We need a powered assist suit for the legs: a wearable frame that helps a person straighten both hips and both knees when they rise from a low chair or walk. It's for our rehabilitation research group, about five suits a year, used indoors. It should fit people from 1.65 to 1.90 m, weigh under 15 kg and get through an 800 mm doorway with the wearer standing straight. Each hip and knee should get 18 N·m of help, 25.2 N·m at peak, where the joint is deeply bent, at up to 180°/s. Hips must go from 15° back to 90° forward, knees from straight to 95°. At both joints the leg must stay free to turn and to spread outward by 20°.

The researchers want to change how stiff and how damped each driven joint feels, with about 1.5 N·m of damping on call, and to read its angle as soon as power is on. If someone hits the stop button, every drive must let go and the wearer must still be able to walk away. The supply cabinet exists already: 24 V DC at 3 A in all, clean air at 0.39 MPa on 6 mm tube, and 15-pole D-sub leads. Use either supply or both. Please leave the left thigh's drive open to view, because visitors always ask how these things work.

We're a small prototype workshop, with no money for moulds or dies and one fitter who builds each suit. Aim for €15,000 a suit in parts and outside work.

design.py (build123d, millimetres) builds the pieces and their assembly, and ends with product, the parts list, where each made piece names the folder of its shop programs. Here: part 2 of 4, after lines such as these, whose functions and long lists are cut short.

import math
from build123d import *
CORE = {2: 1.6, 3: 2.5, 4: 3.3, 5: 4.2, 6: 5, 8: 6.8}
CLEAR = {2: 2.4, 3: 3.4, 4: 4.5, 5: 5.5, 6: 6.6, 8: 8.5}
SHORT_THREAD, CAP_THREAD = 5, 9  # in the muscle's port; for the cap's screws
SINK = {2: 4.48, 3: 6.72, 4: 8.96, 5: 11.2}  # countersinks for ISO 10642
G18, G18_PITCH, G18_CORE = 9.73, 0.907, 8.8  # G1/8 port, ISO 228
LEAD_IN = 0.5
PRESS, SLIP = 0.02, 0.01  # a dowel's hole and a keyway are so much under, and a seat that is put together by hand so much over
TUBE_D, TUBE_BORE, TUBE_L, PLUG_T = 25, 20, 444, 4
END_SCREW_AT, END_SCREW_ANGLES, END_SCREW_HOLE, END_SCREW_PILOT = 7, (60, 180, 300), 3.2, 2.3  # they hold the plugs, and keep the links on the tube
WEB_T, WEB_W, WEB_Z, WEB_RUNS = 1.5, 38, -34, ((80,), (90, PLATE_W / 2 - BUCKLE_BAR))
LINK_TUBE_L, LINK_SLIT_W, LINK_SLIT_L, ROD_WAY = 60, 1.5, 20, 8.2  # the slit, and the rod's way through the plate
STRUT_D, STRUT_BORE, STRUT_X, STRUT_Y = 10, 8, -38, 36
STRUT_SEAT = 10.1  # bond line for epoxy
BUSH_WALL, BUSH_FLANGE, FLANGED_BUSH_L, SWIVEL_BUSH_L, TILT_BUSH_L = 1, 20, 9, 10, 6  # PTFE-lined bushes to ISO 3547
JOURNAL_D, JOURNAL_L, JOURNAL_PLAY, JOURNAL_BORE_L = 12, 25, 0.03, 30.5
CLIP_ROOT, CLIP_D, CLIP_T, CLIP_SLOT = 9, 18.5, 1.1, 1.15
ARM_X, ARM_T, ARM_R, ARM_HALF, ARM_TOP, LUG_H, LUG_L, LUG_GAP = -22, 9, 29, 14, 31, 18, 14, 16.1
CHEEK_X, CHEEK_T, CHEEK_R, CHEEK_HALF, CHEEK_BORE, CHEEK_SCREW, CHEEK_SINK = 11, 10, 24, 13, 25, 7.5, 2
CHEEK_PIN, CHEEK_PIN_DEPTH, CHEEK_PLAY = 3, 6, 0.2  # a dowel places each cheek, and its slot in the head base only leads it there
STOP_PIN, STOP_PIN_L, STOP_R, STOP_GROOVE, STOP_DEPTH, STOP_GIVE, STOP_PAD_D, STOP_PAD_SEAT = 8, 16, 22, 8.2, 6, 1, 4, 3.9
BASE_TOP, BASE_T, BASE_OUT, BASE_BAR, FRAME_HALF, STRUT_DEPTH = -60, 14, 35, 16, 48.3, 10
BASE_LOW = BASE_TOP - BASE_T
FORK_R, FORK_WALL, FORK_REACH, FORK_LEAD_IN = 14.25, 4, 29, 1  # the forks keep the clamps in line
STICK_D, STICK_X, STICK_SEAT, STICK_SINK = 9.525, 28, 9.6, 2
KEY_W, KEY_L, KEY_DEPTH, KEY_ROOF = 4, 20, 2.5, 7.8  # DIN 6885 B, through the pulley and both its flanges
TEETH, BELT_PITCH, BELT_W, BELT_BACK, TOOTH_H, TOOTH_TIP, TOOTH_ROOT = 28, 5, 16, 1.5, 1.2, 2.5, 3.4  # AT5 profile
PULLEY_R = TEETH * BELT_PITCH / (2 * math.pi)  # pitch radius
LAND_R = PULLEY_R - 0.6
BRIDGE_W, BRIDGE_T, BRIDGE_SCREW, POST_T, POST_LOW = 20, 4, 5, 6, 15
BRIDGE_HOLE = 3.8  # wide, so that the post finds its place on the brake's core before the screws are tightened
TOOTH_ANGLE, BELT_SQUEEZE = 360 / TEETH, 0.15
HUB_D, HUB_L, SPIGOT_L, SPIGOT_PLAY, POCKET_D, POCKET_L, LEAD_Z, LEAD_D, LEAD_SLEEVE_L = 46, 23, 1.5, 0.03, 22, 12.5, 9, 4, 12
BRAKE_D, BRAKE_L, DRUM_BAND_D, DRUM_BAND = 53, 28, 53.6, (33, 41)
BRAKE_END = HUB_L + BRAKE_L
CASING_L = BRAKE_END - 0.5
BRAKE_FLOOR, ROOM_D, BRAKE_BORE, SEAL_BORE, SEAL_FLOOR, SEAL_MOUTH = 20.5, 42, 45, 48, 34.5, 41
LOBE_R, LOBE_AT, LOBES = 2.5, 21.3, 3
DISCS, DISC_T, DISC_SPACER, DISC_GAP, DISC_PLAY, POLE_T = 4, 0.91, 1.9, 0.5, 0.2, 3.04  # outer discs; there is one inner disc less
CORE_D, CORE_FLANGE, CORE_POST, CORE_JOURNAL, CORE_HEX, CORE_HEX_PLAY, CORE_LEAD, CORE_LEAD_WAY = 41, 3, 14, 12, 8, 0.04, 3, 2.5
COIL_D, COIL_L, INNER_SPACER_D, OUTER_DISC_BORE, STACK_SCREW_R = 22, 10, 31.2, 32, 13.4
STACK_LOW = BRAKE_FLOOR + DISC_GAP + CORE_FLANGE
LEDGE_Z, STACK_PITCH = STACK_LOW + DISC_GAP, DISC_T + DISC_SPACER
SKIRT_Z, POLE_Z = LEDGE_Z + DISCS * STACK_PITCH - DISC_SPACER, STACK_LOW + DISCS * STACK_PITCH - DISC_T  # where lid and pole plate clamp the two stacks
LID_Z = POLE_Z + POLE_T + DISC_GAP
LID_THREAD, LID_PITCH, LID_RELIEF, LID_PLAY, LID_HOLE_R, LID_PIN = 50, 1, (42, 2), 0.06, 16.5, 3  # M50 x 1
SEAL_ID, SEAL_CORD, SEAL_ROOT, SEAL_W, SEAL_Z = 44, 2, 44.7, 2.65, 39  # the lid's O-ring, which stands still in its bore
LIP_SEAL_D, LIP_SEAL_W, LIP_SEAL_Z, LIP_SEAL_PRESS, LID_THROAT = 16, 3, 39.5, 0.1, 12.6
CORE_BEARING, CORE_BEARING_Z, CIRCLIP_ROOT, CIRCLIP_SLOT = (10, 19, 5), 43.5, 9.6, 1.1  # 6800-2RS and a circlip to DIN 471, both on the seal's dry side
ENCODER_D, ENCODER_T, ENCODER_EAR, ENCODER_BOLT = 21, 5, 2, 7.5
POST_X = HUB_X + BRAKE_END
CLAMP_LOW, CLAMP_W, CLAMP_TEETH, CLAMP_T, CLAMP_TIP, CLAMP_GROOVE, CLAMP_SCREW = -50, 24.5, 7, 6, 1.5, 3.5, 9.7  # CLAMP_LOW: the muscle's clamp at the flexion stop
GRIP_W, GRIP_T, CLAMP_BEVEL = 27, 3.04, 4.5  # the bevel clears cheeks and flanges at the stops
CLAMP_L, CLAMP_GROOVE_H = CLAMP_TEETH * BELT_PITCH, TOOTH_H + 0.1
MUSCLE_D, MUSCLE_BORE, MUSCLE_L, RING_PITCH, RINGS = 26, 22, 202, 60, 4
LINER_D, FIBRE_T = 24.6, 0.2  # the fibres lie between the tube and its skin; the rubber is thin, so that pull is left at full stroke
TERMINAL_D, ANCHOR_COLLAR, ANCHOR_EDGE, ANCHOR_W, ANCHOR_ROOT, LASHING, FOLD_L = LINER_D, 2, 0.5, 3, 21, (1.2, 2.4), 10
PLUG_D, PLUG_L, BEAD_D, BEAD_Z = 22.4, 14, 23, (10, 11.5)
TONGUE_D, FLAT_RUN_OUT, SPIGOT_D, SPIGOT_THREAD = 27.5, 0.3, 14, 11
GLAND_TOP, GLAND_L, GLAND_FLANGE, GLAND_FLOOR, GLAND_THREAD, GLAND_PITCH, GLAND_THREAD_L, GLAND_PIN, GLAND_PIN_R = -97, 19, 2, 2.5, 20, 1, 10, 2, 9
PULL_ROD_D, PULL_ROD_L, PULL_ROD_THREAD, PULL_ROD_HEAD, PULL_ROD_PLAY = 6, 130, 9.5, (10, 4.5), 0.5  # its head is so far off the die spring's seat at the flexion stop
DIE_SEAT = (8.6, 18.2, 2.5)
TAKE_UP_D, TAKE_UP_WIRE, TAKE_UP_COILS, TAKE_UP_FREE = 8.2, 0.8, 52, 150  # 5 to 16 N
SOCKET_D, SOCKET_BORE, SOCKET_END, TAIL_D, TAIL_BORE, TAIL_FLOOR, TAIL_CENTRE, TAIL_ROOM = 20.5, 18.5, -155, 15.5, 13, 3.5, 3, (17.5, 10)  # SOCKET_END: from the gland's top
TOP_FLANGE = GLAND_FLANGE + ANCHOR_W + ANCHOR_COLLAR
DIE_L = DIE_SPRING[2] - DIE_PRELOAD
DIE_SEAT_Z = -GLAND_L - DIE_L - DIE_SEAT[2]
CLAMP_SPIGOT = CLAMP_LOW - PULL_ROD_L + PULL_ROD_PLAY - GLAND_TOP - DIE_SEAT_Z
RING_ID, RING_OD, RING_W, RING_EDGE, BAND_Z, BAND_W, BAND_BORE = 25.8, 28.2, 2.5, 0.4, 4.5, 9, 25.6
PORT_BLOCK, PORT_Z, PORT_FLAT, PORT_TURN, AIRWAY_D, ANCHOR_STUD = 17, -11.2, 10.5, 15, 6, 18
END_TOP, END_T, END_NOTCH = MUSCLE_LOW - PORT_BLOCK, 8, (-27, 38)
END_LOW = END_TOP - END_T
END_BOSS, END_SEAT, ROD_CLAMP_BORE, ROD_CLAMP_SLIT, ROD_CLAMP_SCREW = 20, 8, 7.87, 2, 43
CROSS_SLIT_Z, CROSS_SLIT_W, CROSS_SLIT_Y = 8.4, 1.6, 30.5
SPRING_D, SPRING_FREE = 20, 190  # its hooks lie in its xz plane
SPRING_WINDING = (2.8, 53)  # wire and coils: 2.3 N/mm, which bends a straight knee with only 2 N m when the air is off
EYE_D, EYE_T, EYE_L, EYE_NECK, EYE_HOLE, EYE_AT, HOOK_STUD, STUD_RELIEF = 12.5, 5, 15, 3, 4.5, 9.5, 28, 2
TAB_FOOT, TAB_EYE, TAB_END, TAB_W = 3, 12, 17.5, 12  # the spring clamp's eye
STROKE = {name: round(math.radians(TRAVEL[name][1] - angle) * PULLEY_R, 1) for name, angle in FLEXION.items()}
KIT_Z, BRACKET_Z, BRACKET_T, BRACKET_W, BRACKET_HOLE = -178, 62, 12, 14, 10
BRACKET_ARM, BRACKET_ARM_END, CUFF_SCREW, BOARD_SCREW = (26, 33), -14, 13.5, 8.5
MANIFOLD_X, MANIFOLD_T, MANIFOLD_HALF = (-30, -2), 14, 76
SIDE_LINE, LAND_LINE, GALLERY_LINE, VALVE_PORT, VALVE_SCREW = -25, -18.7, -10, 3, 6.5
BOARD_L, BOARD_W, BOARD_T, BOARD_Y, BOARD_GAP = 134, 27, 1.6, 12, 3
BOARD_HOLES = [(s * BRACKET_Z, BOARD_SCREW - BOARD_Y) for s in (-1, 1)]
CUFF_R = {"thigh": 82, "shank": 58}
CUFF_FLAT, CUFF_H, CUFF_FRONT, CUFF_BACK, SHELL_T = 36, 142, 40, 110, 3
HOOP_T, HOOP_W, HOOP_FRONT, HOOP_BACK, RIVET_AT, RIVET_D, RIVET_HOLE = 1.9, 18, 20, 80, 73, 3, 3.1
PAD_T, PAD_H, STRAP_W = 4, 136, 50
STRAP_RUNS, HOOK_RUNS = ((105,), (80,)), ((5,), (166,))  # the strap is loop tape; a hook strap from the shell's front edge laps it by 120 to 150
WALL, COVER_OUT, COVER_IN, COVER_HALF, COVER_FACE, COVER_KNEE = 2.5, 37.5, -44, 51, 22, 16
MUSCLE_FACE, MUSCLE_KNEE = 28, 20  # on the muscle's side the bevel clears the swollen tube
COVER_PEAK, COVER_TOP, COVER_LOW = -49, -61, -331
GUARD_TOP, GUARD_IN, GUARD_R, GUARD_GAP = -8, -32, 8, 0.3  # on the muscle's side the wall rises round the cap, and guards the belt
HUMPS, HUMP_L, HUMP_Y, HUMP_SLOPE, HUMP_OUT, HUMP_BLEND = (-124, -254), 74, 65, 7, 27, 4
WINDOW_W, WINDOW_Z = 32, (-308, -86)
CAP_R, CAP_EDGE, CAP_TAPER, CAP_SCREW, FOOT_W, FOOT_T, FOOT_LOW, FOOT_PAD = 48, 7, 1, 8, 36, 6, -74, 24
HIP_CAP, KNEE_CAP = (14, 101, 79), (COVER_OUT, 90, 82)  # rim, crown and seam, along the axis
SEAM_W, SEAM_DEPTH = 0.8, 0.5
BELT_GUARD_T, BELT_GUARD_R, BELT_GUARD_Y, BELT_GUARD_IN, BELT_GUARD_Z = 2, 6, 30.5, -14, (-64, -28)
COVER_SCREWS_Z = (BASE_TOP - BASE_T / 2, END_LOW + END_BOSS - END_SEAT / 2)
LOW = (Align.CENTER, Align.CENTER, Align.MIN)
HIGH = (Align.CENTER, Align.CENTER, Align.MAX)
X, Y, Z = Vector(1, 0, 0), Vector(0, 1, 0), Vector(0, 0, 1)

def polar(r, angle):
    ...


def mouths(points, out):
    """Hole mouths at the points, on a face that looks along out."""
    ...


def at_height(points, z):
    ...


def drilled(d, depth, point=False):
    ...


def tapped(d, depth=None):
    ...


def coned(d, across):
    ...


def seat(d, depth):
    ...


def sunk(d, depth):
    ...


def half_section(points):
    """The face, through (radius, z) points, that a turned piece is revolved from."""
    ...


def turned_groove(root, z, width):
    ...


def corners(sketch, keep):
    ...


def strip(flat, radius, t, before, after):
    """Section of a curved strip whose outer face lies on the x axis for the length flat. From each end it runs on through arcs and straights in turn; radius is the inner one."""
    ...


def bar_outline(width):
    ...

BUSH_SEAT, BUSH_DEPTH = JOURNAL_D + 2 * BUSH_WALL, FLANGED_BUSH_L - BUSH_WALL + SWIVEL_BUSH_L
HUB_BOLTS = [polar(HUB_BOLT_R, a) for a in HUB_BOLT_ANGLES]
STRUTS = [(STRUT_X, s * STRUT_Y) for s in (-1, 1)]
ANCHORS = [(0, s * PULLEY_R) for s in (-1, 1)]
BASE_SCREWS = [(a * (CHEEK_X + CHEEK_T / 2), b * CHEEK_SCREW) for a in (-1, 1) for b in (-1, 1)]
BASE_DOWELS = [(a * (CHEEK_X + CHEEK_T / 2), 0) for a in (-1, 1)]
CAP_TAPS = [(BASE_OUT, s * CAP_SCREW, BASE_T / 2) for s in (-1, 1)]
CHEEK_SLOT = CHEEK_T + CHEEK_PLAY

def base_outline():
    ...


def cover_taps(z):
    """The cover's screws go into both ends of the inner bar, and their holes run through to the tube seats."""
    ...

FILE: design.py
def make_head_base():
    with BuildPart() as base:
        extrude(base_outline(), BASE_T)
        with Locations(*at_height(BASE_DOWELS, BASE_T)):
            Box(CHEEK_SLOT, 2 * FORK_REACH, CHEEK_SINK, align=HIGH, mode=Mode.SUBTRACT)
        for z, out in ((0, -Z), (BASE_T, Z)):
            with mouths(at_height(ANCHORS, z), out):
                coned(2 * FORK_R, 2 * (FORK_R + FORK_LEAD_IN))
        with mouths(STRUTS, -Z):
            seat(STRUT_SEAT, STRUT_DEPTH)
        with mouths([(STRUT_X, 0)], -Z):
            drilled(6, BASE_T)
        with mouths([(STICK_X, 0)], -Z):
            seat(STICK_SEAT, STICK_SINK)
            drilled(CLEAR[5], BASE_T)
        with mouths(BASE_SCREWS, -Z):
            drilled(CLEAR[4], BASE_T)
        with mouths(BASE_DOWELS, -Z):
            drilled(CHEEK_PIN - PRESS, BASE_T)
        with mouths(CAP_TAPS, X):
            tapped(3, CAP_THREAD)
        cover_taps(BASE_T / 2)
    return base.part


BRIDGE_ENDS = (ARM_X - ARM_T + 0.5, POST_X + POST_T)
ARM_SCREWS, POST_SCREWS = ([(x, s * BRIDGE_SCREW, BRIDGE_T) for s in (-1, 1)] for x in (ARM_X - ARM_T / 2, POST_X + POST_T / 2))


def bridge_outline():
    with BuildSketch() as outline:
        with Locations(((BRIDGE_ENDS[0] + BRIDGE_ENDS[1] + 1) / 2, 0)):
            RectangleRounded(BRIDGE_ENDS[1] + 1 - BRIDGE_ENDS[0], BRIDGE_W, 1)
    return outline.sketch


def make_bridge():
    with BuildPart() as bridge:
        extrude(bridge_outline(), BRIDGE_T)
        with mouths(ARM_SCREWS, Z):
            sunk(3, BRIDGE_T)
        with mouths(POST_SCREWS, Z):
            drilled(BRIDGE_HOLE, BRIDGE_T)
    return bridge.part


POST_TAPS = [(s * BRIDGE_SCREW, ARM_TOP, POST_T / 2) for s in (-1, 1)]


def post_outline():
    with BuildSketch() as outline:
        with Locations((0, ARM_TOP)):
            Rectangle(BRIDGE_W, ARM_TOP + POST_LOW + 2, align=(Align.CENTER, Align.MAX))
        fillet(corners(outline, lambda x, y: y < 0), 8)
    return outline.sketch


def make_bridge_post():
    with BuildPart() as post:
        extrude(post_outline(), POST_T)
        with BuildSketch():
            RegularPolygon(CORE_HEX / 2, 6, major_radius=False)
        extrude(amount=POST_T, mode=Mode.SUBTRACT)
        with mouths([(0, 0, 0)], -Z):
            coned(CORE_HEX, CORE_HEX + 2 * LEAD_IN)
        with mouths(POST_TAPS, Y):
            tapped(3)
    return post.part


# ================================================================ brake
# The casing turns with the limb, and the core is held by its hexagon in the bridge post. The lid clamps the outer discs and the pole plate the inner ones, each between spacers,
# so that eight gaps of 0.5 stay for the magnetorheological fluid. That gives about 2 N m at 0.25 A.
SPIGOT_R = (CHEEK_BORE - SPIGOT_PLAY) / 2
CASING_HUB = [(SPIGOT_R - 0.3, -SPIGOT_L), (SPIGOT_R, 0.3 - SPIGOT_L), (SPIGOT_R, 0), (HUB_D / 2, 0), (HUB_D / 2, HUB_L), (BRAKE_D / 2 - LEAD_IN, HUB_L), (BRAKE_D / 2, HUB_L + LEAD_IN), (BRAKE_D / 2, DRUM_BAND[0])]
CASING_RIM = [(DRUM_BAND_D / 2, DRUM_BAND[0]), (DRUM_BAND_D / 2, DRUM_BAND[1]), (BRAKE_D / 2, DRUM_BAND[1]), (BRAKE_D / 2, CASING_L - 0.3), (BRAKE_D / 2 - 0.3, CASING_L)]
RELIEF_R = LID_THREAD / 2 + 0.15
CASING_THREAD = [(LID_THREAD / 2, CASING_L), (LID_THREAD / 2, sum(LID_RELIEF)), (RELIEF_R, sum(LID_RELIEF)), (RELIEF_R, LID_RELIEF[0])]
CASING_CUP = [(LID_THREAD / 2 - 0.54 * LID_PITCH, LID_RELIEF[0]), (SEAL_BORE / 2, SEAL_MOUTH), (SEAL_BORE / 2, SEAL_FLOOR), (BRAKE_BORE / 2, SEAL_FLOOR), (BRAKE_BORE / 2, LEDGE_Z), (ROOM_D / 2, LEDGE_Z), (ROOM_D / 2, BRAKE_FLOOR)]
CASING_POCKET = [(0, BRAKE_FLOOR), (0, POCKET_L), (POCKET_D / 2, POCKET_L), (POCKET_D / 2, -SPIGOT_L)]
LOBE_CENTRES = [polar(LOBE_AT, 90 + k * 360 / LOBES) for k in range(LOBES)]
ENCODER_BOLTS = [(s * ENCODER_BOLT, 0) for s in (-1, 1)]


FILL_PORT = (0, 0, POCKET_L)


def make_brake_casing():
    """The fluid goes in by the port in its floor, under the encoder. From there it has one way, through all eight gaps in turn, and drives the air before it."""
    with BuildPart() as casing:
        revolve(half_section(CASING_HUB + CASING_RIM + CASING_THREAD + CASING_CUP + CASING_POCKET), Axis.Z)
        with mouths(at_height(LOBE_CENTRES, SEAL_FLOOR), Z):
            drilled(2 * LOBE_R, SEAL_FLOOR - LEDGE_Z)
        with mouths(HUB_BOLTS, -Z):
            tapped(3)
        with mouths(at_height(ENCODER_BOLTS, POCKET_L), -Z):
            tapped(2)
        with mouths([FILL_PORT], -Z):
            drilled(3, BRAKE_FLOOR - POCKET_L)
            coned(3, SINK[3])
        with mouths([(0, -HUB_D / 2, LEAD_Z)], -Y):
            seat(LEAD_D, HUB_D / 2)  # for the encoder's lead, in its sleeve
    return casing.part


SKIRT_R, LID_R, LID_STEP, LID_START = BRAKE_BORE / 2 - 0.1, (SEAL_BORE - LID_PLAY) / 2, SEAL_FLOOR + 0.5, LID_RELIEF[0] + 1
LID_OUTSIDE = [(SKIRT_R, SKIRT_Z), (SKIRT_R, LID_STEP), (LID_R - LEAD_IN, LID_STEP), (LID_R, LID_STEP + LEAD_IN), (LID_R, LID_START), (LID_THREAD / 2, LID_START + 1), (LID_THREAD / 2, CASING_L - 0.7), (LID_THREAD / 2 - 0.7, CASING_L)]
BEARING_SEAT_R = (CORE_BEARING[1] - SLIP) / 2
LID_BORE = [(BEARING_SEAT_R + LEAD_IN, CASING_L), (BEARING_SEAT_R, CASING_L - LEAD_IN), (BEARING_SEAT_R, CORE_BEARING_Z), (LIP_SEAL_D / 2 + 0.3, CORE_BEARING_Z), (LIP_SEAL_D / 2, CORE_BEARING_Z - 0.7), (LIP_SEAL_D / 2, LIP_SEAL_Z),
            (LID_THROAT / 2, LIP_SEAL_Z), (LID_THROAT / 2, LID_Z)]
LID_PLUGS, LID_PINS = ([(*polar(LID_HOLE_R, angle), CASING_L) for angle in pair] for pair in ((0, 180), (90, 270)))


def make_brake_lid():
    """The brake is filled from below with the lid up, until fluid without bubbles stands in both tapped holes. The two plain holes take a pin spanner."""
    with BuildPart() as lid:
        revolve(half_section([*LID_OUTSIDE, *LID_BORE, (ROOM_D / 2, LID_Z), (ROOM_D / 2, SKIRT_Z)]), Axis.Z)
        with BuildSketch(Plane.XY.offset(SEAL_Z)):
            Circle(SEAL_BORE)
            Circle(SEAL_ROOT / 2, mode=Mode.SUBTRACT)
        extrude(amount=SEAL_W / 2, both=True, mode=Mode.SUBTRACT)
        with mouths(LID_PLUGS, Z):
            drilled(3, CASING_L - LID_Z)
            coned(3, SINK[3])
        with mouths(LID_PINS, Z):
            drilled(LID_PIN, LID_PIN, point=True)
    return lid.part


CORE_END, CORE_SEAT_R, CIRCLIP_Z, CORE_LEAD_Z = BRAKE_END + POST_T, (CORE_BEARING[0] - SLIP) / 2, CORE_BEARING_Z + CORE_BEARING[2], POLE_Z + 1
CORE_SPINDLE = [(CORE_SEAT_R - LEAD_IN, CORE_END), (CORE_SEAT_R, CORE_END - LEAD_IN), (CORE_SEAT_R, CORE_BEARING_Z), (CORE_JOURNAL / 2 - 0.4, CORE_BEARING_Z), (CORE_JOURNAL / 2, CORE_BEARING_Z - 1), (CORE_JOURNAL / 2, POLE_Z + POLE_T)]
CORE_BODY = [(CORE_POST / 2, POLE_Z + POLE_T), (CORE_POST / 2, STACK_LOW), (CORE_D / 2, STACK_LOW), (CORE_D / 2, STACK_LOW - CORE_FLANGE)]
STACK_SCREWS = [polar(STACK_SCREW_R, 270 + k * 360 / LOBES) for k in range(LOBES)]


def core_hexagon():
    with BuildSketch() as outline:
        RegularPolygon((CORE_HEX - CORE_HEX_PLAY) / 2, 6, major_radius=False)
    return outline.sketch


def make_brake_core():
    """The coil's lead goes in just over the coil, in the pole plate's notch, and out through the spindle. Its way is potted before the pole plate goes on."""
    with BuildPart() as core:
        revolve(half_section([(0, CORE_END), *CORE_SPINDLE, *CORE_BODY, (0, STACK_LOW - CORE_FLANGE)]), Axis.Z)
        turned_groove(CIRCLIP_ROOT, CIRCLIP_Z, CIRCLIP_SLOT)
        with BuildSketch(Plane.XY.offset(CASING_L)):
            Circle(CORE_POST / 2)
            add(core_hexagon(), mode=Mode.SUBTRACT)
        extrude(amount=CORE_END - CASING_L, mode=Mode.SUBTRACT)
        with mouths([(0, 0, CORE_END)], Z):
            drilled(CORE_LEAD, CORE_END - CORE_LEAD_Z + 1.5, point=True)
        with mouths([(0, CORE_POST / 2, CORE_LEAD_Z)], Y):
            drilled(CORE_LEAD_WAY, CORE_POST / 2)
        with mouths(at_height(STACK_SCREWS, STACK_LOW), Z):
            drilled(2, CORE_FLANGE)
    return core.part


def pole_outline():
    with BuildSketch() as outline:
        Circle(CORE_D / 2)
        Circle((CORE_POST + 0.1) / 2, mode=Mode.SUBTRACT)
        with Locations((0, CORE_POST / 2 + 0.5)):
            Circle(2, mode=Mode.SUBTRACT)  # for the coil's lead
    return outline.sketch


def make_pole_plate():
    with BuildPart() as plate:
        extrude(pole_outline(), POLE_T)
        with mouths(at_height(STACK_SCREWS, POLE_T), Z):
            sunk(2, POLE_T)
    return plate.part


def make_outer_disc():
    with BuildPart() as disc:
        with BuildSketch():
            Circle(BRAKE_BORE / 2 - DISC_PLAY)
            with Locations(*LOBE_CENTRES):
                Circle(LOBE_R - DISC_PLAY)
            Circle(OUTER_DISC_BORE / 2, mode=Mode.SUBTRACT)
        extrude(amount=DISC_T)
    return disc.part


STACK_BORE = COIL_D + DISC_PLAY
OUTER_LEVELS, INNER_LEVELS = [LEDGE_Z + k * STACK_PITCH for k in range(DISCS)], [STACK_LOW + k * STACK_PITCH - DISC_T for k in range(1, DISCS)]


def inner_layer(d, thickness):
    with BuildPart() as layer:
        Cylinder(d / 2, thickness, align=LOW)
        Hole(STACK_BORE / 2)
        with mouths(STACK_SCREWS, -Z):
            drilled(CLEAR[2], thickness)
    return layer.part


def make_inner_disc():
    return inner_layer(CORE_D, DISC_T)


def make_inner_spacer():
    return inner_layer(INNER_SPACER_D, DISC_SPACER)


def make_outer_spacer():
    with BuildPart() as spacer_ring:
        Cylinder(SKIRT_R, DISC_SPACER, align=LOW)
        Hole(ROOM_D / 2)
    return spacer_ring.part


# ================================================================ frame
STICK_L = BASE_LOW - END_TOP + 2 * STICK_SINK
STRUT_LOW = END_LOW + END_BOSS - END_SEAT
STRUT_L = BASE_LOW + STRUT_DEPTH - STRUT_LOW


def make_outer_stick():
    with BuildPart() as stick:
        Cylinder(STICK_D / 2, STICK_L, align=LOW)
        chamfer(stick.edges().filter_by(GeomType.CIRCLE), LEAD_IN)
        for z, out in ((0, -Z), (STICK_L, Z)):
            with mouths([(0, 0, z)], out):
                tapped(5)
    return stick.part


def end_plate_outline():
    inner, outer = STRUT_X - BASE_BAR / 2, STRUT_X + BASE_BAR / 2
    half = [(inner, END_NOTCH[1] / 2), (inner, FRAME_HALF), (outer, FRAME_HALF), (outer, 35), (8, 33), (BASE_OUT - 0.5, 7)]
    with BuildSketch() as outline:
        Polygon((END_NOTCH[0], -END_NOTCH[1] / 2), *[(x, -y) for x, y in half], *half[::-1], (END_NOTCH[0], END_NOTCH[1] / 2), align=None)
        fillet(corners(outline, lambda x, y: abs(y) < ROD_CLAMP_SCREW), 3.5)
        fillet(corners(outline, lambda x, y: abs(y) > ROD_CLAMP_SCREW), 1.5)
    return outline.sketch


def boss_outlines():
    with BuildSketch() as outline:
        with Locations(*[(STRUT_X, s * (FRAME_HALF + END_NOTCH[1] / 2) / 2) for s in (-1, 1)]):
            Rectangle(BASE_BAR, FRAME_HALF - END_NOTCH[1] / 2)
        fillet(corners(outline, lambda x, y: abs(y) < ROD_CLAMP_SCREW), 3.5)
        fillet(corners(outline, lambda x, y: abs(y) > ROD_CLAMP_SCREW), 1.5)
    return outline.sketch


ROD_CLAMP_SCREWS = [(STRUT_X - BASE_BAR / 2, s * ROD_CLAMP_SCREW, END_T / 2) for s in (-1, 1)]


def make_end_plate():
    with BuildPart() as plate:
        extrude(end_plate_outline(), END_T)
        extrude(boss_outlines(), END_BOSS)
        with mouths(at_height(STRUTS, END_BOSS), Z):
            seat(STRUT_SEAT, END_SEAT)
            drilled(ROD_CLAMP_BORE, END_BOSS)
        with mouths(STRUTS, -Z):
            coned(ROD_CLAMP_BORE, ROD_CLAMP_BORE + 2 * LEAD_IN)
        with Locations(*[Location((STRUT_X, 0, 0), (0, 0, turn)) for turn in (0, 180)]):
            with Locations((0, CROSS_SLIT_Y, CROSS_SLIT_Z)):
                Box(BASE_BAR, FRAME_HALF, CROSS_SLIT_W, align=(Align.CENTER, Align.MIN, Align.MIN), mode=Mode.SUBTRACT)
            with Locations((0, STRUT_Y, 0)):
                Box(ROD_CLAMP_SLIT, FRAME_HALF, CROSS_SLIT_Z, align=(Align.CENTER, Align.MIN, Align.MIN), mode=Mode.SUBTRACT)
        with mouths(ROD_CLAMP_SCREWS, -X):
            drilled(CLEAR[4], BASE_BAR / 2)
            drilled(4, BASE_BAR)
        with mouths([(STICK_X, 0, END_T)], Z):
            seat(STICK_SEAT, STICK_SINK)
            drilled(CLEAR[5], END_T)
        with mouths(at_height(ANCHORS, END_T), Z):
            drilled(CLEAR[8], END_T)
        cover_taps(END_BOSS - END_SEAT / 2)
    return plate.part


def bracket_outline():
    with BuildSketch() as outline:
        with Locations((STRUT_X, 0)):
            add(bar_outline(BRACKET_W))
        with Locations((STRUT_X, BRACKET_ARM[0])):
            Rectangle(BRACKET_ARM_END - STRUT_X, BRACKET_ARM[1] - BRACKET_ARM[0], align=Align.MIN)
        fillet(corners(outline, lambda x, y: abs(y - BRACKET_ARM[0]) < 0.1 and x < BRACKET_ARM_END - 1), 1.7)
        with Locations((STRUT_X + BRACKET_W / 2 + 1.2, BRACKET_ARM[1] + 1.2)):
            Circle(1.7, mode=Mode.SUBTRACT)  # relief for the manifold's edge
    return outline.sketch


CUFF_TAPS = [(STRUT_X - BRACKET_W / 2, s * CUFF_SCREW, 0) for s in (-1, 1)]
BOARD_TAP = (STRUT_X + BRACKET_W / 2, BOARD_SCREW, 0)
MANIFOLD_BOLT = (LAND_LINE, BRACKET_ARM[1], 0)


def make_bracket():
    with BuildPart() as bracket:
        extrude(bracket_outline(), BRACKET_T / 2, both=True)
        with mouths(at_height(STRUTS, BRACKET_T / 2), Z):
            seat(STRUT_SEAT, BRACKET_T)
        with mouths([(STRUT_X, 0, BRACKET_T / 2)], Z):
            drilled(BRACKET_HOLE, BRACKET_T)
        with mouths(CUFF_TAPS, -X):
            drilled(4, BRACKET_W)
        with mouths([BOARD_TAP], X):
            drilled(3, BRACKET_W)
        with mouths([MANIFOLD_BOLT], Y):
            drilled(CLEAR[4], BRACKET_ARM[1] - BRACKET_ARM[0])
    return bracket.part


# ================================================================ muscle, spring and belt clamps
# A clamp's jaw rises from z = 0, with the belt's pitch line on the z axis and the belt's back toward +y.
LAND_Y = LAND_R - PULLEY_R

CLAMP_GROOVES = [(k + 0.5) * BELT_PITCH for k in range(CLAMP_TEETH)]
CLAMP_TAPS = [(s * CLAMP_SCREW, LAND_Y, z) for s in (-1, 1) for z in (CLAMP_GROOVES[1], CLAMP_GROOVES[-2])]
GRIP_L, GRIP_Y = CLAMP_L - 1, LAND_Y + BELT_BACK - BELT_SQUEEZE  # the screws squeeze the belt
GRIP_HOLES = [(x, z - CLAMP_L / 2) for x, _, z in CLAMP_TAPS]


def jaw_bevel():
    with BuildSketch(Plane.YZ) as section:
        with Locations((LAND_Y - CLAMP_T, CLAMP_L)):
            RegularPolygon(CLAMP_BEVEL, 4)
    return section.sketch


def jaw_teeth():
    extrude(jaw_bevel(), CLAMP_W, both=True, mode=Mode.SUBTRACT)
    with Locations(*[(0, LAND_Y, z) for z in CLAMP_GROOVES]):
        Box(2 * CLAMP_W, 2 * CLAMP_GROOVE_H, CLAMP_GROOVE, mode=Mode.SUBTRACT)
    with mouths(CLAMP_TAPS, Y):
        drilled(3, CLAMP_T)


def spring_clamp_outline():
    half = [(TAB_W / 2, -TAB_END), (TAB_W / 2, -TAB_FOOT), (CLAMP_W / 2, -TAB_FOOT), (CLAMP_W / 2, CLAMP_L - CLAMP_TIP), (CLAMP_W / 2 - CLAMP_TIP, CLAMP_L)]
    with BuildSketch(Plane.XZ) as outline:
        Polygon(*half, *[(-x, z) for x, z in half[::-1]], align=None)
        fillet(corners(outline, lambda x, y: y < 0 and abs(x) < CLAMP_W / 2), 3.5)
    return outline.sketch


def make_spring_clamp():
    with BuildPart() as clamp:
        extrude(Pos(0, EYE_T / 2, 0) * spring_clamp_outline(), EYE_T / 2 - LAND_Y + CLAMP_T, dir=-Y)
        with Locations((0, LAND_Y, 0)):
            Box(CLAMP_W, EYE_T, CLAMP_L, align=(Align.CENTER, Align.MIN, Align.MIN), mode=Mode.SUBTRACT)
        with Locations((0, -EYE_T / 2, -TAB_FOOT)):
            Box(CLAMP_W, CLAMP_T, TAB_END, align=(Align.CENTER, Align.MAX, Align.MAX), mode=Mode.SUBTRACT)
        jaw_teeth()
        with mouths([(0, EYE_T / 2, -TAB_EYE)], Y):
            drilled(EYE_HOLE, EYE_T)
    return clamp.part


def grip_outline():
    with BuildSketch() as outline:
        RectangleRounded(GRIP_W, GRIP_L, 2)
    return outline.sketch


def make_grip_plate():
    with BuildPart() as plate:
        extrude(grip_outline(), GRIP_T)
        with mouths(GRIP_HOLES, -Z):
            drilled(CLEAR[3], GRIP_T)
    return plate.part


def make_muscle_tube():
    """The muscle's airtight inner layer, drawn unswollen, with its air dumped. The fibres are laid on it in latex, and cured between it and the skin."""
    with BuildPart() as tube:
        Cylinder(LINER_D / 2, MUSCLE_L, align=LOW)
        Hole(MUSCLE_BORE / 2)
    return tube.part


def make_muscle_skin():
    with BuildPart() as skin:
        Cylinder(MUSCLE_D / 2, MUSCLE_L, align=LOW)
        Hole(LINER_D / 2 + FIBRE_T)
    return skin.part


def make_muscle_ring():
    with BuildPart() as ring:
        Cylinder(RING_OD / 2, RING_W)
        Hole(RING_ID / 2)
        chamfer(ring.edges().filter_by(GeomType.CIRCLE), RING_EDGE)
    return ring.part


# A terminal's plug rises from the collar that the tube ends on. It is 0.4 larger than the tube's bore, and has a bead beyond the band.
PLUG = [(SOCKET_D / 2, PLUG_L), (BEAD_D / 2, BEAD_Z[1]), (BEAD_D / 2, BEAD_Z[0]), (PLUG_D / 2, BEAD_Z[0]), (PLUG_D / 2, 0), (TERMINAL_D / 2, 0)]
ANCHOR = [(TERMINAL_D / 2, ANCHOR_EDGE - ANCHOR_COLLAR), (TERMINAL_D / 2 - ANCHOR_EDGE, -ANCHOR_COLLAR), (ANCHOR_ROOT / 2, -ANCHOR_COLLAR), (ANCHOR_ROOT / 2, -ANCHOR_COLLAR - ANCHOR_W)]
STUD_D, STUD_ROOT = 8, 6.2
# Gland and upper terminal hang down from the gland's top.
TOP_PLUG, TOP_ANCHOR = ([(r, -TOP_FLANGE - z) for r, z in outline] for outline in (PLUG, ANCHOR))
SOCKET_MOUTH, SOCKET_STEP, GLAND_MINOR = ANCHOR_COLLAR - TOP_FLANGE, DIE_SEAT_Z - 2, GLAND_THREAD - 1.08 * GLAND_PITCH
SOCKET_RELIEF, GLAND_RELIEF = SOCKET_MOUTH - GLAND_THREAD_L - STUD_RELIEF, SOCKET_MOUTH - STUD_RELIEF
SOCKET = [(TAIL_D / 2 - 1, SOCKET_END), (TAIL_D / 2, SOCKET_END + 1), (TAIL_D / 2, SOCKET_STEP - 2), (SOCKET_D / 2, SOCKET_STEP)]
GLAND_PILOT_R, GLAND_TIP = SOCKET_BORE / 2 - 0.1, SOCKET_RELIEF + STUD_RELIEF + 0.5
GLAND = [(GLAND_PILOT_R - LEAD_IN, -GLAND_L), (GLAND_PILOT_R, LEAD_IN - GLAND_L), (GLAND_PILOT_R, GLAND_TIP), (GLAND_THREAD / 2, GLAND_TIP + 0.8), (GLAND_THREAD / 2, SOCKET_MOUTH), (ANCHOR_ROOT / 2, SOCKET_MOUTH),
         (ANCHOR_ROOT / 2, -GLAND_FLANGE), (MUSCLE_D / 2, -GLAND_FLANGE), (MUSCLE_D / 2, -LEAD_IN), (MUSCLE_D / 2 - LEAD_IN, 0)]
GLAND_BORE, GLAND_WAY, GLAND_PINS = SPIGOT_D + 0.5, PULL_ROD_D + 0.2, [(s * GLAND_PIN_R, 0) for s in (-1, 1)]
TONGUE = [(TONGUE_D / 2 - CLAMP_TIP, CLAMP_L), (TONGUE_D / 2, CLAMP_L - CLAMP_TIP), (TONGUE_D / 2, FORK_LEAD_IN), (TONGUE_D / 2 - FORK_LEAD_IN, 0), (SPIGOT_D / 2, 0), (SPIGOT_D / 2, 1 - CLAMP_SPIGOT), (SPIGOT_D / 2 - 1, -CLAMP_SPIGOT)]


def stud(shoulder, length):
    """Outline of an M8 stud that points to -z, from its shoulder to its tip."""
    return [(STUD_D / 2, shoulder), (STUD_D / 2, shoulder - length + 0.7), (STUD_D / 2 - 0.7, shoulder - length)]


def make_upper_terminal():
    """A plug with a closed socket that reaches down inside the muscle, so that nothing slides in a seal. The die spring's seat lies on the step in its bore."""
    with BuildPart() as piece:
        revolve(half_section([(0, SOCKET_END), *SOCKET, *TOP_PLUG, *TOP_ANCHOR[:2], (0, SOCKET_MOUTH)]), Axis.Z)
        with mouths([(0, 0, SOCKET_MOUTH)], Z):
            drilled(GLAND_THREAD, GLAND_THREAD_L)
            drilled(SOCKET_BORE, SOCKET_MOUTH - DIE_SEAT_Z)
            drilled(TAIL_BORE, SOCKET_MOUTH - SOCKET_END - TAIL_FLOOR)
        with Locations((0, 0, SOCKET_RELIEF)):
            Cylinder(GLAND_THREAD / 2 + 0.1, STUD_RELIEF, align=LOW, mode=Mode.SUBTRACT)
        with mouths([(0, 0, SOCKET_END)], -Z):
            coned(0, TAIL_CENTRE)
    return piece.part


def make_gland():
    """It is screwed home by a pin spanner, with thread lock, and so preloads the die spring. Its neck is the groove for the lashing."""
    with BuildPart() as gland:
        revolve(half_section([(0, -GLAND_L), *GLAND, (0, 0)]), Axis.Z)
        turned_groove(2 * GLAND_PILOT_R, GLAND_RELIEF, STUD_RELIEF)
        with mouths([(0, 0)], Z):
            seat(GLAND_BORE, GLAND_L - GLAND_FLOOR)
            drilled(GLAND_WAY, GLAND_L)
        with mouths(GLAND_PINS, Z):
            drilled(GLAND_PIN, GLAND_FLANGE, point=True)
    return gland.part


def make_spring_seat():
    return ring(*DIE_SEAT)


def make_muscle_clamp():
    with BuildPart() as clamp:
        revolve(half_section([(0, CLAMP_L), *TONGUE, (0, -CLAMP_SPIGOT)]), Axis.Z)
        with Locations(*[(0, LAND_Y - CLAMP_T / 2 + s * (CLAMP_T + TONGUE_D) / 2, -FLAT_RUN_OUT) for s in (-1, 1)]):
            Box(TONGUE_D, TONGUE_D, CLAMP_L + FLAT_RUN_OUT, align=LOW, mode=Mode.SUBTRACT)
        jaw_teeth()
        with mouths([(0, 0, -CLAMP_SPIGOT)], -Z):
            tapped(5, SPIGOT_THREAD)
    return clamp.part


def make_lower_terminal():
    """It stands on the end plate. At full stroke the socket's tail dips into its mouth."""
    with BuildPart() as piece:
        revolve(half_section([(0, PLUG_L), *PLUG, *ANCHOR, (TERMINAL_D / 2, ANCHOR[-1][1]), (TERMINAL_D / 2, -PORT_BLOCK), *stud(-PORT_BLOCK, ANCHOR_STUD), (0, -PORT_BLOCK - ANCHOR_STUD)]), Axis.Z)
        turned_groove(STUD_ROOT, -PORT_BLOCK - STUD_RELIEF, STUD_RELIEF)
        with Locations((0, PORT_FLAT, -PORT_BLOCK)):
            Box(TERMINAL_D, TERMINAL_D, PORT_BLOCK + ANCHOR[-1][1], align=(Align.CENTER, Align.MIN, Align.MIN), mode=Mode.SUBTRACT)
        with mouths([(0, 0, PLUG_L)], Z):
            seat(*TAIL_ROOM)
            drilled(AIRWAY_D, PLUG_L - PORT_Z, point=True)
        with mouths([(0, PORT_FLAT, PORT_Z)], Y):
            drilled(5, SHORT_THREAD)
            drilled(CORE[5], PORT_FLAT)
    return piece.part


EYE_END = [(EYE_D / 2 - 1.5, EYE_L), (EYE_D / 2, EYE_L - 1.5), (EYE_D / 2, 0)]


def make_spring_eye():
    with BuildPart() as eye:
        revolve(half_section([(0, EYE_L), *EYE_END, *stud(0, HOOK_STUD), (0, -HOOK_STUD)]), Axis.Z)
        turned_groove(STUD_ROOT, -STUD_RELIEF, STUD_RELIEF)
        with Locations(*[(0, s * (EYE_T + EYE_D) / 2, EYE_NECK) for s in (-1, 1)]):
            Box(EYE_D, EYE_D, EYE_L, align=LOW, mode=Mode.SUBTRACT)
        with mouths([(0, EYE_T / 2, EYE_AT)], Y):
            drilled(EYE_HOLE, EYE_T)
    return eye.part


def stretched_spring(name):
    """All four units have the same spring, each drawn as it is stretched."""
    with BuildPart() as spring:
        Cylinder(SPRING_D / 2, SPRING_FREE + STROKE[name], align=LOW)
        Hole(SPRING_D / 2 - SPRING_WINDING[0])
    return spring.part


def make_right_hip_spring():
    return stretched_spring("right hip")


def make_right_knee_spring():
    return stretched_spring("right knee")


def make_left_hip_spring():
    return stretched_spring("left hip")


def make_left_knee_spring():
    return stretched_spring("left knee")


def take_up_spring(name):
    """From the gland to the pull rod's head, through the die spring and its seat. All four are alike, each drawn at its fitted length"""
    return ring(TAKE_UP_D - 2 * TAKE_UP_WIRE, TAKE_UP_D, DIE_L + DIE_SEAT[2] + PULL_ROD_PLAY + STROKE[name])


def make_right_hip_take_up_spring():
    return take_up_spring("right hip")


def make_right_knee_take_up_spring():
    return take_up_spring("right knee")


def make_left_hip_take_up_spring():
    return take_up_spring("left hip")


def make_left_knee_take_up_spring():
    return take_up_spring("left knee")


# ================================================================ air and electrics
VALVE_SEATS = (-BRACKET_Z, BRACKET_Z)
VALVE_PORTS = [(x, MANIFOLD_T, z) for x in (SIDE_LINE, GALLERY_LINE) for z in VALVE_SEATS]
VALVE_TAPS = [(LAND_LINE, MANIFOLD_T, z + s * VALVE_SCREW) for z in VALVE_SEATS for s in (-1, 1)]
MANIFOLD_TAPS = [(LAND_LINE, MANIFOLD_T, z) for z in VALVE_SEATS]
SIDE_DEPTH, PORT_DEPTH = MANIFOLD_HALF - BRACKET_Z + 3, 7
RELIEF_PORT = (MANIFOLD_X[1], MANIFOLD_T / 2, 0)


def make_manifold():
    """One gallery joins muscle, sensor, relief valve and both solenoid valves; a short bore at each end takes the supply or the silencer to its valve."""
    with BuildPart() as manifold:
        with Locations((MANIFOLD_X[0], 0, 0)):
            Box(MANIFOLD_X[1] - MANIFOLD_X[0], MANIFOLD_T, 2 * MANIFOLD_HALF, align=(Align.MIN, Align.MIN, Align.CENTER))
        for end in (-1, 1):
            with mouths([(GALLERY_LINE, MANIFOLD_T / 2, end * MANIFOLD_HALF)], end * Z):
                drilled(G18_CORE, MANIFOLD_HALF)
                drilled(G18, PORT_DEPTH)
            with mouths([(SIDE_LINE, MANIFOLD_T / 2, end * MANIFOLD_HALF)], end * Z):
                drilled(CORE[5], SIDE_DEPTH, point=True)
                drilled(5, PORT_DEPTH)
        with mouths([RELIEF_PORT], X):
            drilled(5, MANIFOLD_X[1] - GALLERY_LINE)
        with mouths(VALVE_PORTS, Y):
            drilled(VALVE_PORT, MANIFOLD_T / 2)
        with mouths(VALVE_TAPS, Y):
            drilled(3, MANIFOLD_T)
        with mouths(MANIFOLD_TAPS, Y):
            drilled(4, MANIFOLD_T)
    return manifold.part


def make_driver_board():
    with BuildPart() as board:
        with BuildSketch():
            Rectangle(BOARD_L, BOARD_W)
            with Locations(*BOARD_HOLES):
                Circle(1.6, mode=Mode.SUBTRACT)
        extrude(amount=BOARD_T)
    return board.part


# ================================================================ cuffs
# From the outside in: hoops and strap, shell, pad. Each strip: flat, inner radius, thickness, runs before, runs after.
def cuff_strips(limb):
    r = CUFF_R[limb] - HOOP_T
    return {"hoop": (CUFF_FLAT, r, HOOP_T, (HOOP_FRONT,), (HOOP_BACK,)),
            "shell": (CUFF_FLAT, r - SHELL_T, SHELL_T, (CUFF_FRONT,), (CUFF_BACK,)),
            "pad": (CUFF_FLAT, r - SHELL_T - PAD_T, PAD_T, (CUFF_FRONT,), (180, CUFF_FLAT)),
            "strap": (CUFF_FLAT, r, WEB_T, *STRAP_RUNS),
            "hook strap": (CUFF_FLAT, r + WEB_T / 2, WEB_T, *HOOK_RUNS)}  # from the shell's face out onto the strap's


HOOP_HOLES = [(s * CUFF_SCREW, 0, 0) for s in (-1, 1)]
SHELL_HOLES = [(s * CUFF_SCREW, SHELL_T, z) for s in (-1, 1) for z in VALVE_SEATS]


def rivet_seat(limb, layer, z):
    """The mouth of the hole for a hoop's rivet, on the outside of that layer."""
    _, r, t, *_ = cuff_strips(limb)[layer]
    out = Vector(*polar(1, RIVET_AT - 90))
    return Plane(Vector(CUFF_FLAT / 2, r + t, z) + out * (r + t), x_dir=Z, z_dir=out)


def cuff_layer(limb, layer, height):
    with BuildPart() as piece:
        extrude(strip(*cuff_strips(limb)[layer]), height / 2, both=True)
        if layer == "hoop":
            with mouths(HOOP_HOLES, -Y):
                drilled(CLEAR[4], HOOP_T)
            with Locations(rivet_seat(limb, layer, 0)):
                drilled(RIVET_HOLE, 2 * HOOP_T)
        if layer == "shell":
            with mouths(SHELL_HOLES, Y):
                sunk(4, SHELL_T)
            with Locations(*[rivet_seat(limb, layer, z) for z in VALVE_SEATS]):
                drilled(RIVET_HOLE, 2 * SHELL_T)
    return piece.part


def make_thigh_hoop():
    return cuff_layer("thigh", "hoop", HOOP_W)


def make_shank_hoop():
    return cuff_layer("shank", "hoop", HOOP_W)


def make_thigh_shell():
    return cuff_layer("thigh", "shell", CUFF_H)


def make_shank_shell():
    return cuff_layer("shank", "shell", CUFF_H)


def make_thigh_pad():
    return cuff_layer("thigh", "pad", PAD_H)


def make_shank_pad():
    return cuff_layer("shank", "pad", PAD_H)


def make_thigh_strap():
    return cuff_layer("thigh", "strap", STRAP_W)


def make_shank_strap():
    return cuff_layer("shank", "strap", STRAP_W)


# ================================================================ covers and caps
def cover_body(inset):
    """The cover's outer body, or with an inset the room inside it: a bevelled trough, into which two humps over the valves are blended."""
    medial = COVER_IN - inset
    muscle, spring = ([(medial, s * (COVER_HALF - inset)), (knee - 0.45 * inset, s * (COVER_HALF - inset)), (COVER_OUT - inset, s * (face - 0.36 * inset))]
                      for s, knee, face in ((-1, MUSCLE_KNEE, MUSCLE_FACE), (1, COVER_KNEE, COVER_FACE)))
    with BuildPart() as body:
        with BuildSketch(Plane.XY.offset(COVER_LOW - inset)) as section:
            Polygon(*muscle, *spring[::-1], align=None)
            fillet(corners(section, lambda x, y: x > 0), 12 - inset)
        extrude(amount=GUARD_TOP - COVER_LOW + 2 * inset)
        for z in HUMPS:
            with BuildPart(mode=Mode.ADD) as hump:
                root, crown = HUMP_L / 2 + HUMP_SLOPE - inset, HUMP_L / 2 - HUMP_SLOPE - 0.7 * inset
                with BuildSketch(Plane.YZ.offset(medial)) as side:
                    Polygon((COVER_FACE, z - root), (HUMP_Y - inset, z - crown), (HUMP_Y - inset, z + crown), (COVER_FACE, z + root), align=None)
                    fillet(corners(side, lambda y, _: y > COVER_HALF), 9 - inset)
                extrude(amount=HUMP_OUT - inset - medial)
                fillet([e for e in hump.faces().sort_by(Axis.X)[-1].edges() if e.center().Y > COVER_FACE + 1], 7 - inset)
        fillet([e for e in body.edges() if e.is_interior], HUMP_BLEND + inset)
    return body.part


def make_cover():
    """For the right thigh and the left shank. The swollen muscle stands out through the window."""
    with BuildPart() as cover:
        add(cover_body(0))
        add(cover_body(WALL), mode=Mode.SUBTRACT)
        with BuildSketch(Plane.XZ):
            Polygon((2 * COVER_IN, COVER_TOP), (COVER_KNEE - 4, COVER_TOP), (COVER_OUT - 6, COVER_PEAK), (2 * COVER_OUT, COVER_PEAK), (2 * COVER_OUT, 0), (2 * COVER_IN, 0), align=None)
        extrude(amount=HUMP_Y, dir=Y, mode=Mode.SUBTRACT)
        with BuildSketch(Plane.XZ) as guard:
            Polygon((2 * COVER_IN, COVER_TOP), (COVER_IN, COVER_TOP), (GUARD_IN, GUARD_TOP), (0, GUARD_TOP), (0, 0), (2 * COVER_IN, 0), align=None)
            fillet(corners(guard, lambda x, z: COVER_IN < x < -1), GUARD_R)
        extrude(amount=HUMP_Y, dir=-Y, mode=Mode.SUBTRACT)
        Cylinder(CAP_R + GUARD_GAP, 3 * COVER_OUT, rotation=(0, 90, 0), mode=Mode.SUBTRACT)
        with BuildSketch(Plane.XZ.offset(COVER_FACE)):
            with Locations((0, sum(WINDOW_Z) / 2)):
                RectangleRounded(WINDOW_W, WINDOW_Z[1] - WINDOW_Z[0], 6)
        extrude(amount=COVER_HALF, mode=Mode.SUBTRACT)
        for side in (-1, 1):
            with mouths([(STRUT_X, side * COVER_HALF, z) for z in COVER_SCREWS_Z], side * Y):
                drilled(CLEAR[3], WALL)
        with mouths([(COVER_OUT, y, COVER_SCREWS_Z[0]) for _, y, _ in CAP_TAPS], X):
            drilled(CLEAR[3], WALL)
    return cover.part


def make_mirrored_cover():
    """For the right shank."""
    with BuildPart() as cover:
        add(mirror(make_cover(), Plane.XZ, mode=Mode.PRIVATE))
    return cover.part


def cap(rim, crown, seam):
    """A cup over brake and bridge, along z, with a foot toward -y that is screwed down on the cover."""
    with BuildPart() as cup:
        for inset, mode in ((0, Mode.ADD), (WALL, Mode.SUBTRACT)):
            with BuildSketch(Plane.XZ) as section:
                Polygon((0, rim), (CAP_R - inset, rim), (CAP_R - CAP_TAPER - inset, crown - inset), (0, crown - inset), align=None)
                fillet(corners(section, lambda r, z: r > 1 and z > rim + 1), CAP_EDGE - inset)
            revolve(axis=Axis.Z, mode=mode)
        with BuildSketch(Plane.XY.offset(seam)):
            Circle(CAP_R)
            Circle(CAP_R - CAP_TAPER * (seam - rim) / (crown - rim) - SEAM_DEPTH, mode=Mode.SUBTRACT)
        extrude(amount=SEAM_W / 2, both=True, mode=Mode.SUBTRACT)
        with BuildSketch(Plane.XY.offset(COVER_OUT)) as foot:
            with Locations((0, FOOT_LOW)):
                Rectangle(FOOT_W, -FOOT_LOW, align=(Align.CENTER, Align.MIN))
            fillet(corners(foot, lambda x, y: y < -1), 6)
            Circle(CAP_R - WALL / 2, mode=Mode.SUBTRACT)
        extrude(amount=FOOT_T)
        with BuildSketch(Plane.XY.offset(COVER_OUT)):  # inside, the wall is as thick as the foot
            Circle(CAP_R - WALL / 2)
            Circle(CAP_R - FOOT_T, mode=Mode.SUBTRACT)
            Polygon((0, 0), polar(2 * CAP_R, -115), polar(2 * CAP_R, -65), align=None, mode=Mode.INTERSECT)
        extrude(amount=FOOT_PAD)
        if rim < COVER_OUT:
            with Locations((0, -COVER_FACE, COVER_OUT)):
                Box(2 * MUSCLE_FACE + 8, CAP_R, COVER_OUT, align=(Align.CENTER, Align.MAX, Align.MAX), mode=Mode.SUBTRACT)  # way for the cheek and the leads
        with mouths([(y, COVER_SCREWS_Z[0], COVER_OUT + FOOT_T) for _, y, _ in CAP_TAPS], Z):
            drilled(CLEAR[3], FOOT_T)
    return cup.part


def make_hip_cap():
    return cap(*HIP_CAP)


def make_knee_cap():
    return cap(*KNEE_CAP)


def make_belt_guard():
    """A clear sheet folded round both strands of the belt, with a foot that is screwed on the head base. Its outer face is at y = 0, and z is the unit's."""
    (low, high), run = BELT_GUARD_Z, BASE_OUT - BELT_GUARD_R - BELT_GUARD_IN
    with BuildPart() as guard:
        extrude(Plane.XY.offset(low) * strip(2 * (BELT_GUARD_Y - BELT_GUARD_R), BELT_GUARD_R, BELT_GUARD_T, (90, run), (90, run)), high - low, dir=Z)
        with Locations((0, 0, low)):
            Box(2 * CHEEK_HALF, BELT_GUARD_T, low - BASE_LOW, align=(Align.CENTER, Align.MIN, Align.MAX))
        with mouths([(y, 0, COVER_SCREWS_Z[0]) for _, y, _ in CAP_TAPS], -Y):
            drilled(CLEAR[3], BELT_GUARD_T)
    return guard.part


# ================================================================ bought parts
def ring(bore, outside, length):
    with BuildPart() as piece:
        Cylinder(outside / 2, length, align=LOW)
        Hole(bore / 2)
    return piece.part


def pin(d, length):
    with BuildPart() as piece:
        Cylinder(d / 2, length, align=LOW)
        chamfer(piece.edges().filter_by(GeomType.CIRCLE), min(0.1 * d, 0.3))
    return piece.part


def hexagon(af, z, height, mode=Mode.ADD):
    extrude(Plane.XY.offset(z) * Face(Wire.make_polygon([polar(af / math.sqrt(3), 60 * k) for k in range(6)])), height, dir=Z, mode=mode)


def screw(standard, d, length):
    tip = [(0, -length), (0.39 * d, -length), (d / 2, 0.12 * d - length)]
    if standard == "ISO4762":
        head = {2: 3.8, 3: 5.5, 4: 7, 5: 8.5}[d] / 2
        rest, top, key = [(d / 2, 0), (head, 0), (head, 0.9 * d), (head - 0.09 * d, d)], d, {2: 1.5, 3: 2.5, 4: 3, 5: 4}[d]
    elif standard == "ISO7380":
        head, top, key = 0.95 * d, 0.55 * d, {3: 2, 4: 2.5}[d]
        rest = [(d / 2, 0), (head, 0), (head, 0.08 * d), (0.86 * d, 0.22 * d), (0.66 * d, 0.42 * d), (0.42 * d, top)]
    else:
        rest, top, key = [(d / 2, (d - SINK[d]) / 2), (SINK[d] / 2, 0)], 0, {2: 1.3, 3: 2, 4: 2.5, 5: 3}[d]
    with BuildPart() as piece:
        revolve(half_section([*tip, *rest, (0, top)]), Axis.Z)
        hexagon(key, top - 0.44 * d, d, Mode.SUBTRACT)
    return piece.part


def make_tapping_screw():
    with BuildPart() as piece:
        revolve(half_section([(0, -6.5), (0.3, -6.5), (1.45, -4.2), (1.45, 0), (2.75, 0), (2.75, 1.4), (1.8, 2.4), (0, 2.4)]), Axis.Z)
        with Locations((0, 0, 2.4)):
            for turn in (0, 90):
                Box(2.8, 0.7, 1.3, rotation=(0, 0, turn), align=HIGH, mode=Mode.SUBTRACT)
    return piece.part


def make_rivet():
    head, grip = [(2.6, 0), (2.2, 0.9), (1.3, 1.6), (0, 1.8)], 5
    with BuildPart() as rivet:
        revolve(half_section([(RIVET_D / 2, 0), *head, *[(r, -grip - z) for r, z in head[::-1]], (RIVET_D / 2, -grip)]), Axis.Z)
    return rivet.part


def make_flanged_bush():
    with BuildPart() as bush:
        Cylinder(BUSH_FLANGE / 2, BUSH_WALL, align=LOW)
        Cylinder(BUSH_SEAT / 2, FLANGED_BUSH_L - BUSH_WALL, align=HIGH)
        Hole(JOURNAL_D / 2)
        fillet(bush.edges().filter_by(GeomType.CIRCLE).group_by(Axis.Z)[-1].sort_by(SortBy.RADIUS)[0], 0.9 * BUSH_WALL)
    return bush.part


def make_circlip():
    inner, back, lug, gap = CIRCLIP_ROOT / 2, 1.8, 3.3, 2.4
    with BuildPart() as clip:
        with BuildSketch():
            with Locations((0, 0.2 * back)):
                Circle(inner + 0.8 * back)
            Rectangle(gap + 6, inner + lug, align=(Align.CENTER, Align.MAX))
            Circle(inner + lug, mode=Mode.INTERSECT)
            Circle(inner, mode=Mode.SUBTRACT)
            Rectangle(gap, 2 * inner, align=(Align.CENTER, Align.MAX), mode=Mode.SUBTRACT)
            with Locations((-2.7, -6), (2.7, -6)):
                Circle(0.75, mode=Mode.SUBTRACT)  # for the pliers
        extrude(amount=1)
    return clip.part


def make_lip_seal():
    """Its open side, at z = 0, faces the fluid. The lip is drawn as it sits on the journal."""
    r, outer = CORE_JOURNAL / 2, (LIP_SEAL_D + LIP_SEAL_PRESS) / 2
    with BuildPart() as seal:
        revolve(half_section([(r, 0.3), (r + 0.6, 0.3), (r + 0.8, 2), (outer - 0.6, 2), (outer - 0.6, 0), (outer, 0), (outer, LIP_SEAL_W), (r + 0.3, LIP_SEAL_W), (r, 1)]), Axis.Z)
    return seal.part


def make_brake_fluid():
    """It fills the room round the core and between the discs."""
    steel = [(0, CORE_D / 2, STACK_LOW - CORE_FLANGE, STACK_LOW), (0, INNER_SPACER_D / 2, STACK_LOW, POLE_Z), (0, CORE_D / 2, POLE_Z, POLE_Z + POLE_T), (0, CORE_JOURNAL / 2, POLE_Z, LID_Z),
             *[(OUTER_DISC_BORE / 2, ROOM_D / 2, z, z + DISC_T) for z in OUTER_LEVELS], *[(0, CORE_D / 2, z, z + DISC_T) for z in INNER_LEVELS]]
    with BuildPart() as fluid:
        with BuildSketch(Plane.XZ):
            Polygon((0, BRAKE_FLOOR), (ROOM_D / 2, BRAKE_FLOOR), (ROOM_D / 2, LID_Z), (0, LID_Z), align=None)
            for r0, r1, z0, z1 in steel:
                Polygon((r0, z0), (r1, z0), (r1, z1), (r0, z1), align=None, mode=Mode.SUBTRACT)
        revolve(axis=Axis.Z)
    return fluid.part


def make_fibre_layer():
    """Untwisted carbon fibres that run from end to end, and at each end round the lashing and back."""
    r, t, wall, floor = LINER_D / 2, FIBRE_T, -ANCHOR_COLLAR, ANCHOR_ROOT / 2
    back, edge, fold = wall - LASHING[1] - 2 * t, r - ANCHOR_EDGE, r + t + 0.05
    under = [*ANCHOR[:3], (floor, back), (edge + t, back), (fold + t, back + ANCHOR_EDGE), (fold + t, FOLD_L)]
    over = [(fold, FOLD_L), (fold, back + ANCHOR_EDGE + t / 2), (edge + t / 2, back + t), (floor + t, back + t), (floor + t, wall - t), (edge + t / 2, wall - t), (r + t, wall + ANCHOR_EDGE - t / 2)]
    with BuildPart() as layer:
        revolve(half_section([*under, *over, *[(x, MUSCLE_L - z) for x, z in (under + over)[::-1]]]), Axis.Z)
    return layer.part


def make_lashing():
    """Eight turns of cord in two layers, soaked in epoxy."""
    bore = ANCHOR_ROOT + 2 * FIBRE_T
    return ring(bore, bore + 2 * LASHING[0], LASHING[1])


def make_stop_pad():
    with BuildPart() as pad:
        Cylinder(STOP_PAD_D / 2, STOP_DEPTH, align=LOW)
    return pad.part


def end_screw_seats(z):
    return [Plane((*polar(TUBE_D / 2, angle), z), x_dir=Z, z_dir=polar(1, angle)) for angle in END_SCREW_ANGLES]


def make_cross_tube():
    with BuildPart() as tube:
        Cylinder(TUBE_D / 2, TUBE_L, align=LOW)
        Hole(TUBE_BORE / 2)
        with Locations(*end_screw_seats(END_SCREW_AT), *end_screw_seats(TUBE_L - END_SCREW_AT)):
            drilled(END_SCREW_HOLE, TUBE_D / 4)
    return tube.part


def make_link_tube():
    with BuildPart() as tube:
        Cylinder(STRUT_D / 2, LINK_TUBE_L, align=LOW)
        Hole(STRUT_BORE / 2)
        Box(LINK_SLIT_W, STRUT_D, LINK_SLIT_L, align=LOW, mode=Mode.SUBTRACT)
    return tube.part


def make_nut(height):
    with BuildPart() as nut:
        hexagon(13, 0, height)
        revolve(half_section([(4, 0), (6.5, 0), (7.6, 0.85), (7.6, height - 0.85), (6.5, height), (4, height)]), Axis.Z, mode=Mode.INTERSECT)
    return nut.part


def make_pull_rod():
    """A shoulder screw; its shoulder is at z = 0, with the thread above."""
    r, (head, height), tip = PULL_ROD_D / 2 - SLIP, PULL_ROD_HEAD, PULL_ROD_THREAD
    with BuildPart() as piece:
        revolve(half_section([(0, tip), (2, tip), (2.5, tip - 0.5), (2.5, 0), (r, 0), (r, -PULL_ROD_L), (head / 2, -PULL_ROD_L), (head / 2, 0.5 - PULL_ROD_L - height), (head / 2 - 0.5, -PULL_ROD_L - height), (0, -PULL_ROD_L - height)]), Axis.Z)
        hexagon(3, -PULL_ROD_L - height, 2.5, Mode.SUBTRACT)
    return piece.part


def make_e_clip():
    """It is open toward +x."""
    with BuildPart() as clip:
        with BuildSketch():
            Circle(CLIP_D / 2)
            Circle(CLIP_ROOT / 2, mode=Mode.SUBTRACT)
            Polygon((0, -3.8), (CLIP_ROOT / 2, -3.8), (CLIP_D / 2, -5), (CLIP_D / 2, 5), (CLIP_ROOT / 2, 3.8), (0, 3.8), align=None, mode=Mode.SUBTRACT)
        extrude(amount=CLIP_T)
    return clip.part


def make_key():
    with BuildPart() as key:
        Box(KEY_L, KEY_W, KEY_W, align=LOW)
        chamfer(key.edges().filter_by(Axis.X), 0.2)
    return key.part


def make_o_ring():
    with BuildPart() as seal:
        Torus((SEAL_ID + SEAL_CORD) / 2, SEAL_CORD / 2)
    return seal.part

def make_tube_plug():
    """Its ribs are drawn as the tube presses them."""
    with BuildPart() as plug:
        Cylinder(TUBE_D / 2, PLUG_T, align=LOW)
        fillet(plug.edges().group_by(Axis.Z)[-1], 1.6)
        Cylinder(TUBE_BORE / 2 - 1.2, 13, align=HIGH)
        with Locations(*[(0, 0, -2.8 * k) for k in range(1, 5)]):
            Cylinder(TUBE_BORE / 2 + 0.02, 0.9, align=LOW)
        Cylinder(TUBE_BORE / 2 - 2.8, 13, align=HIGH, mode=Mode.SUBTRACT)
        with Locations(*end_screw_seats(-END_SCREW_AT)):
            drilled(END_SCREW_PILOT, TUBE_D / 4)
    return plug.part
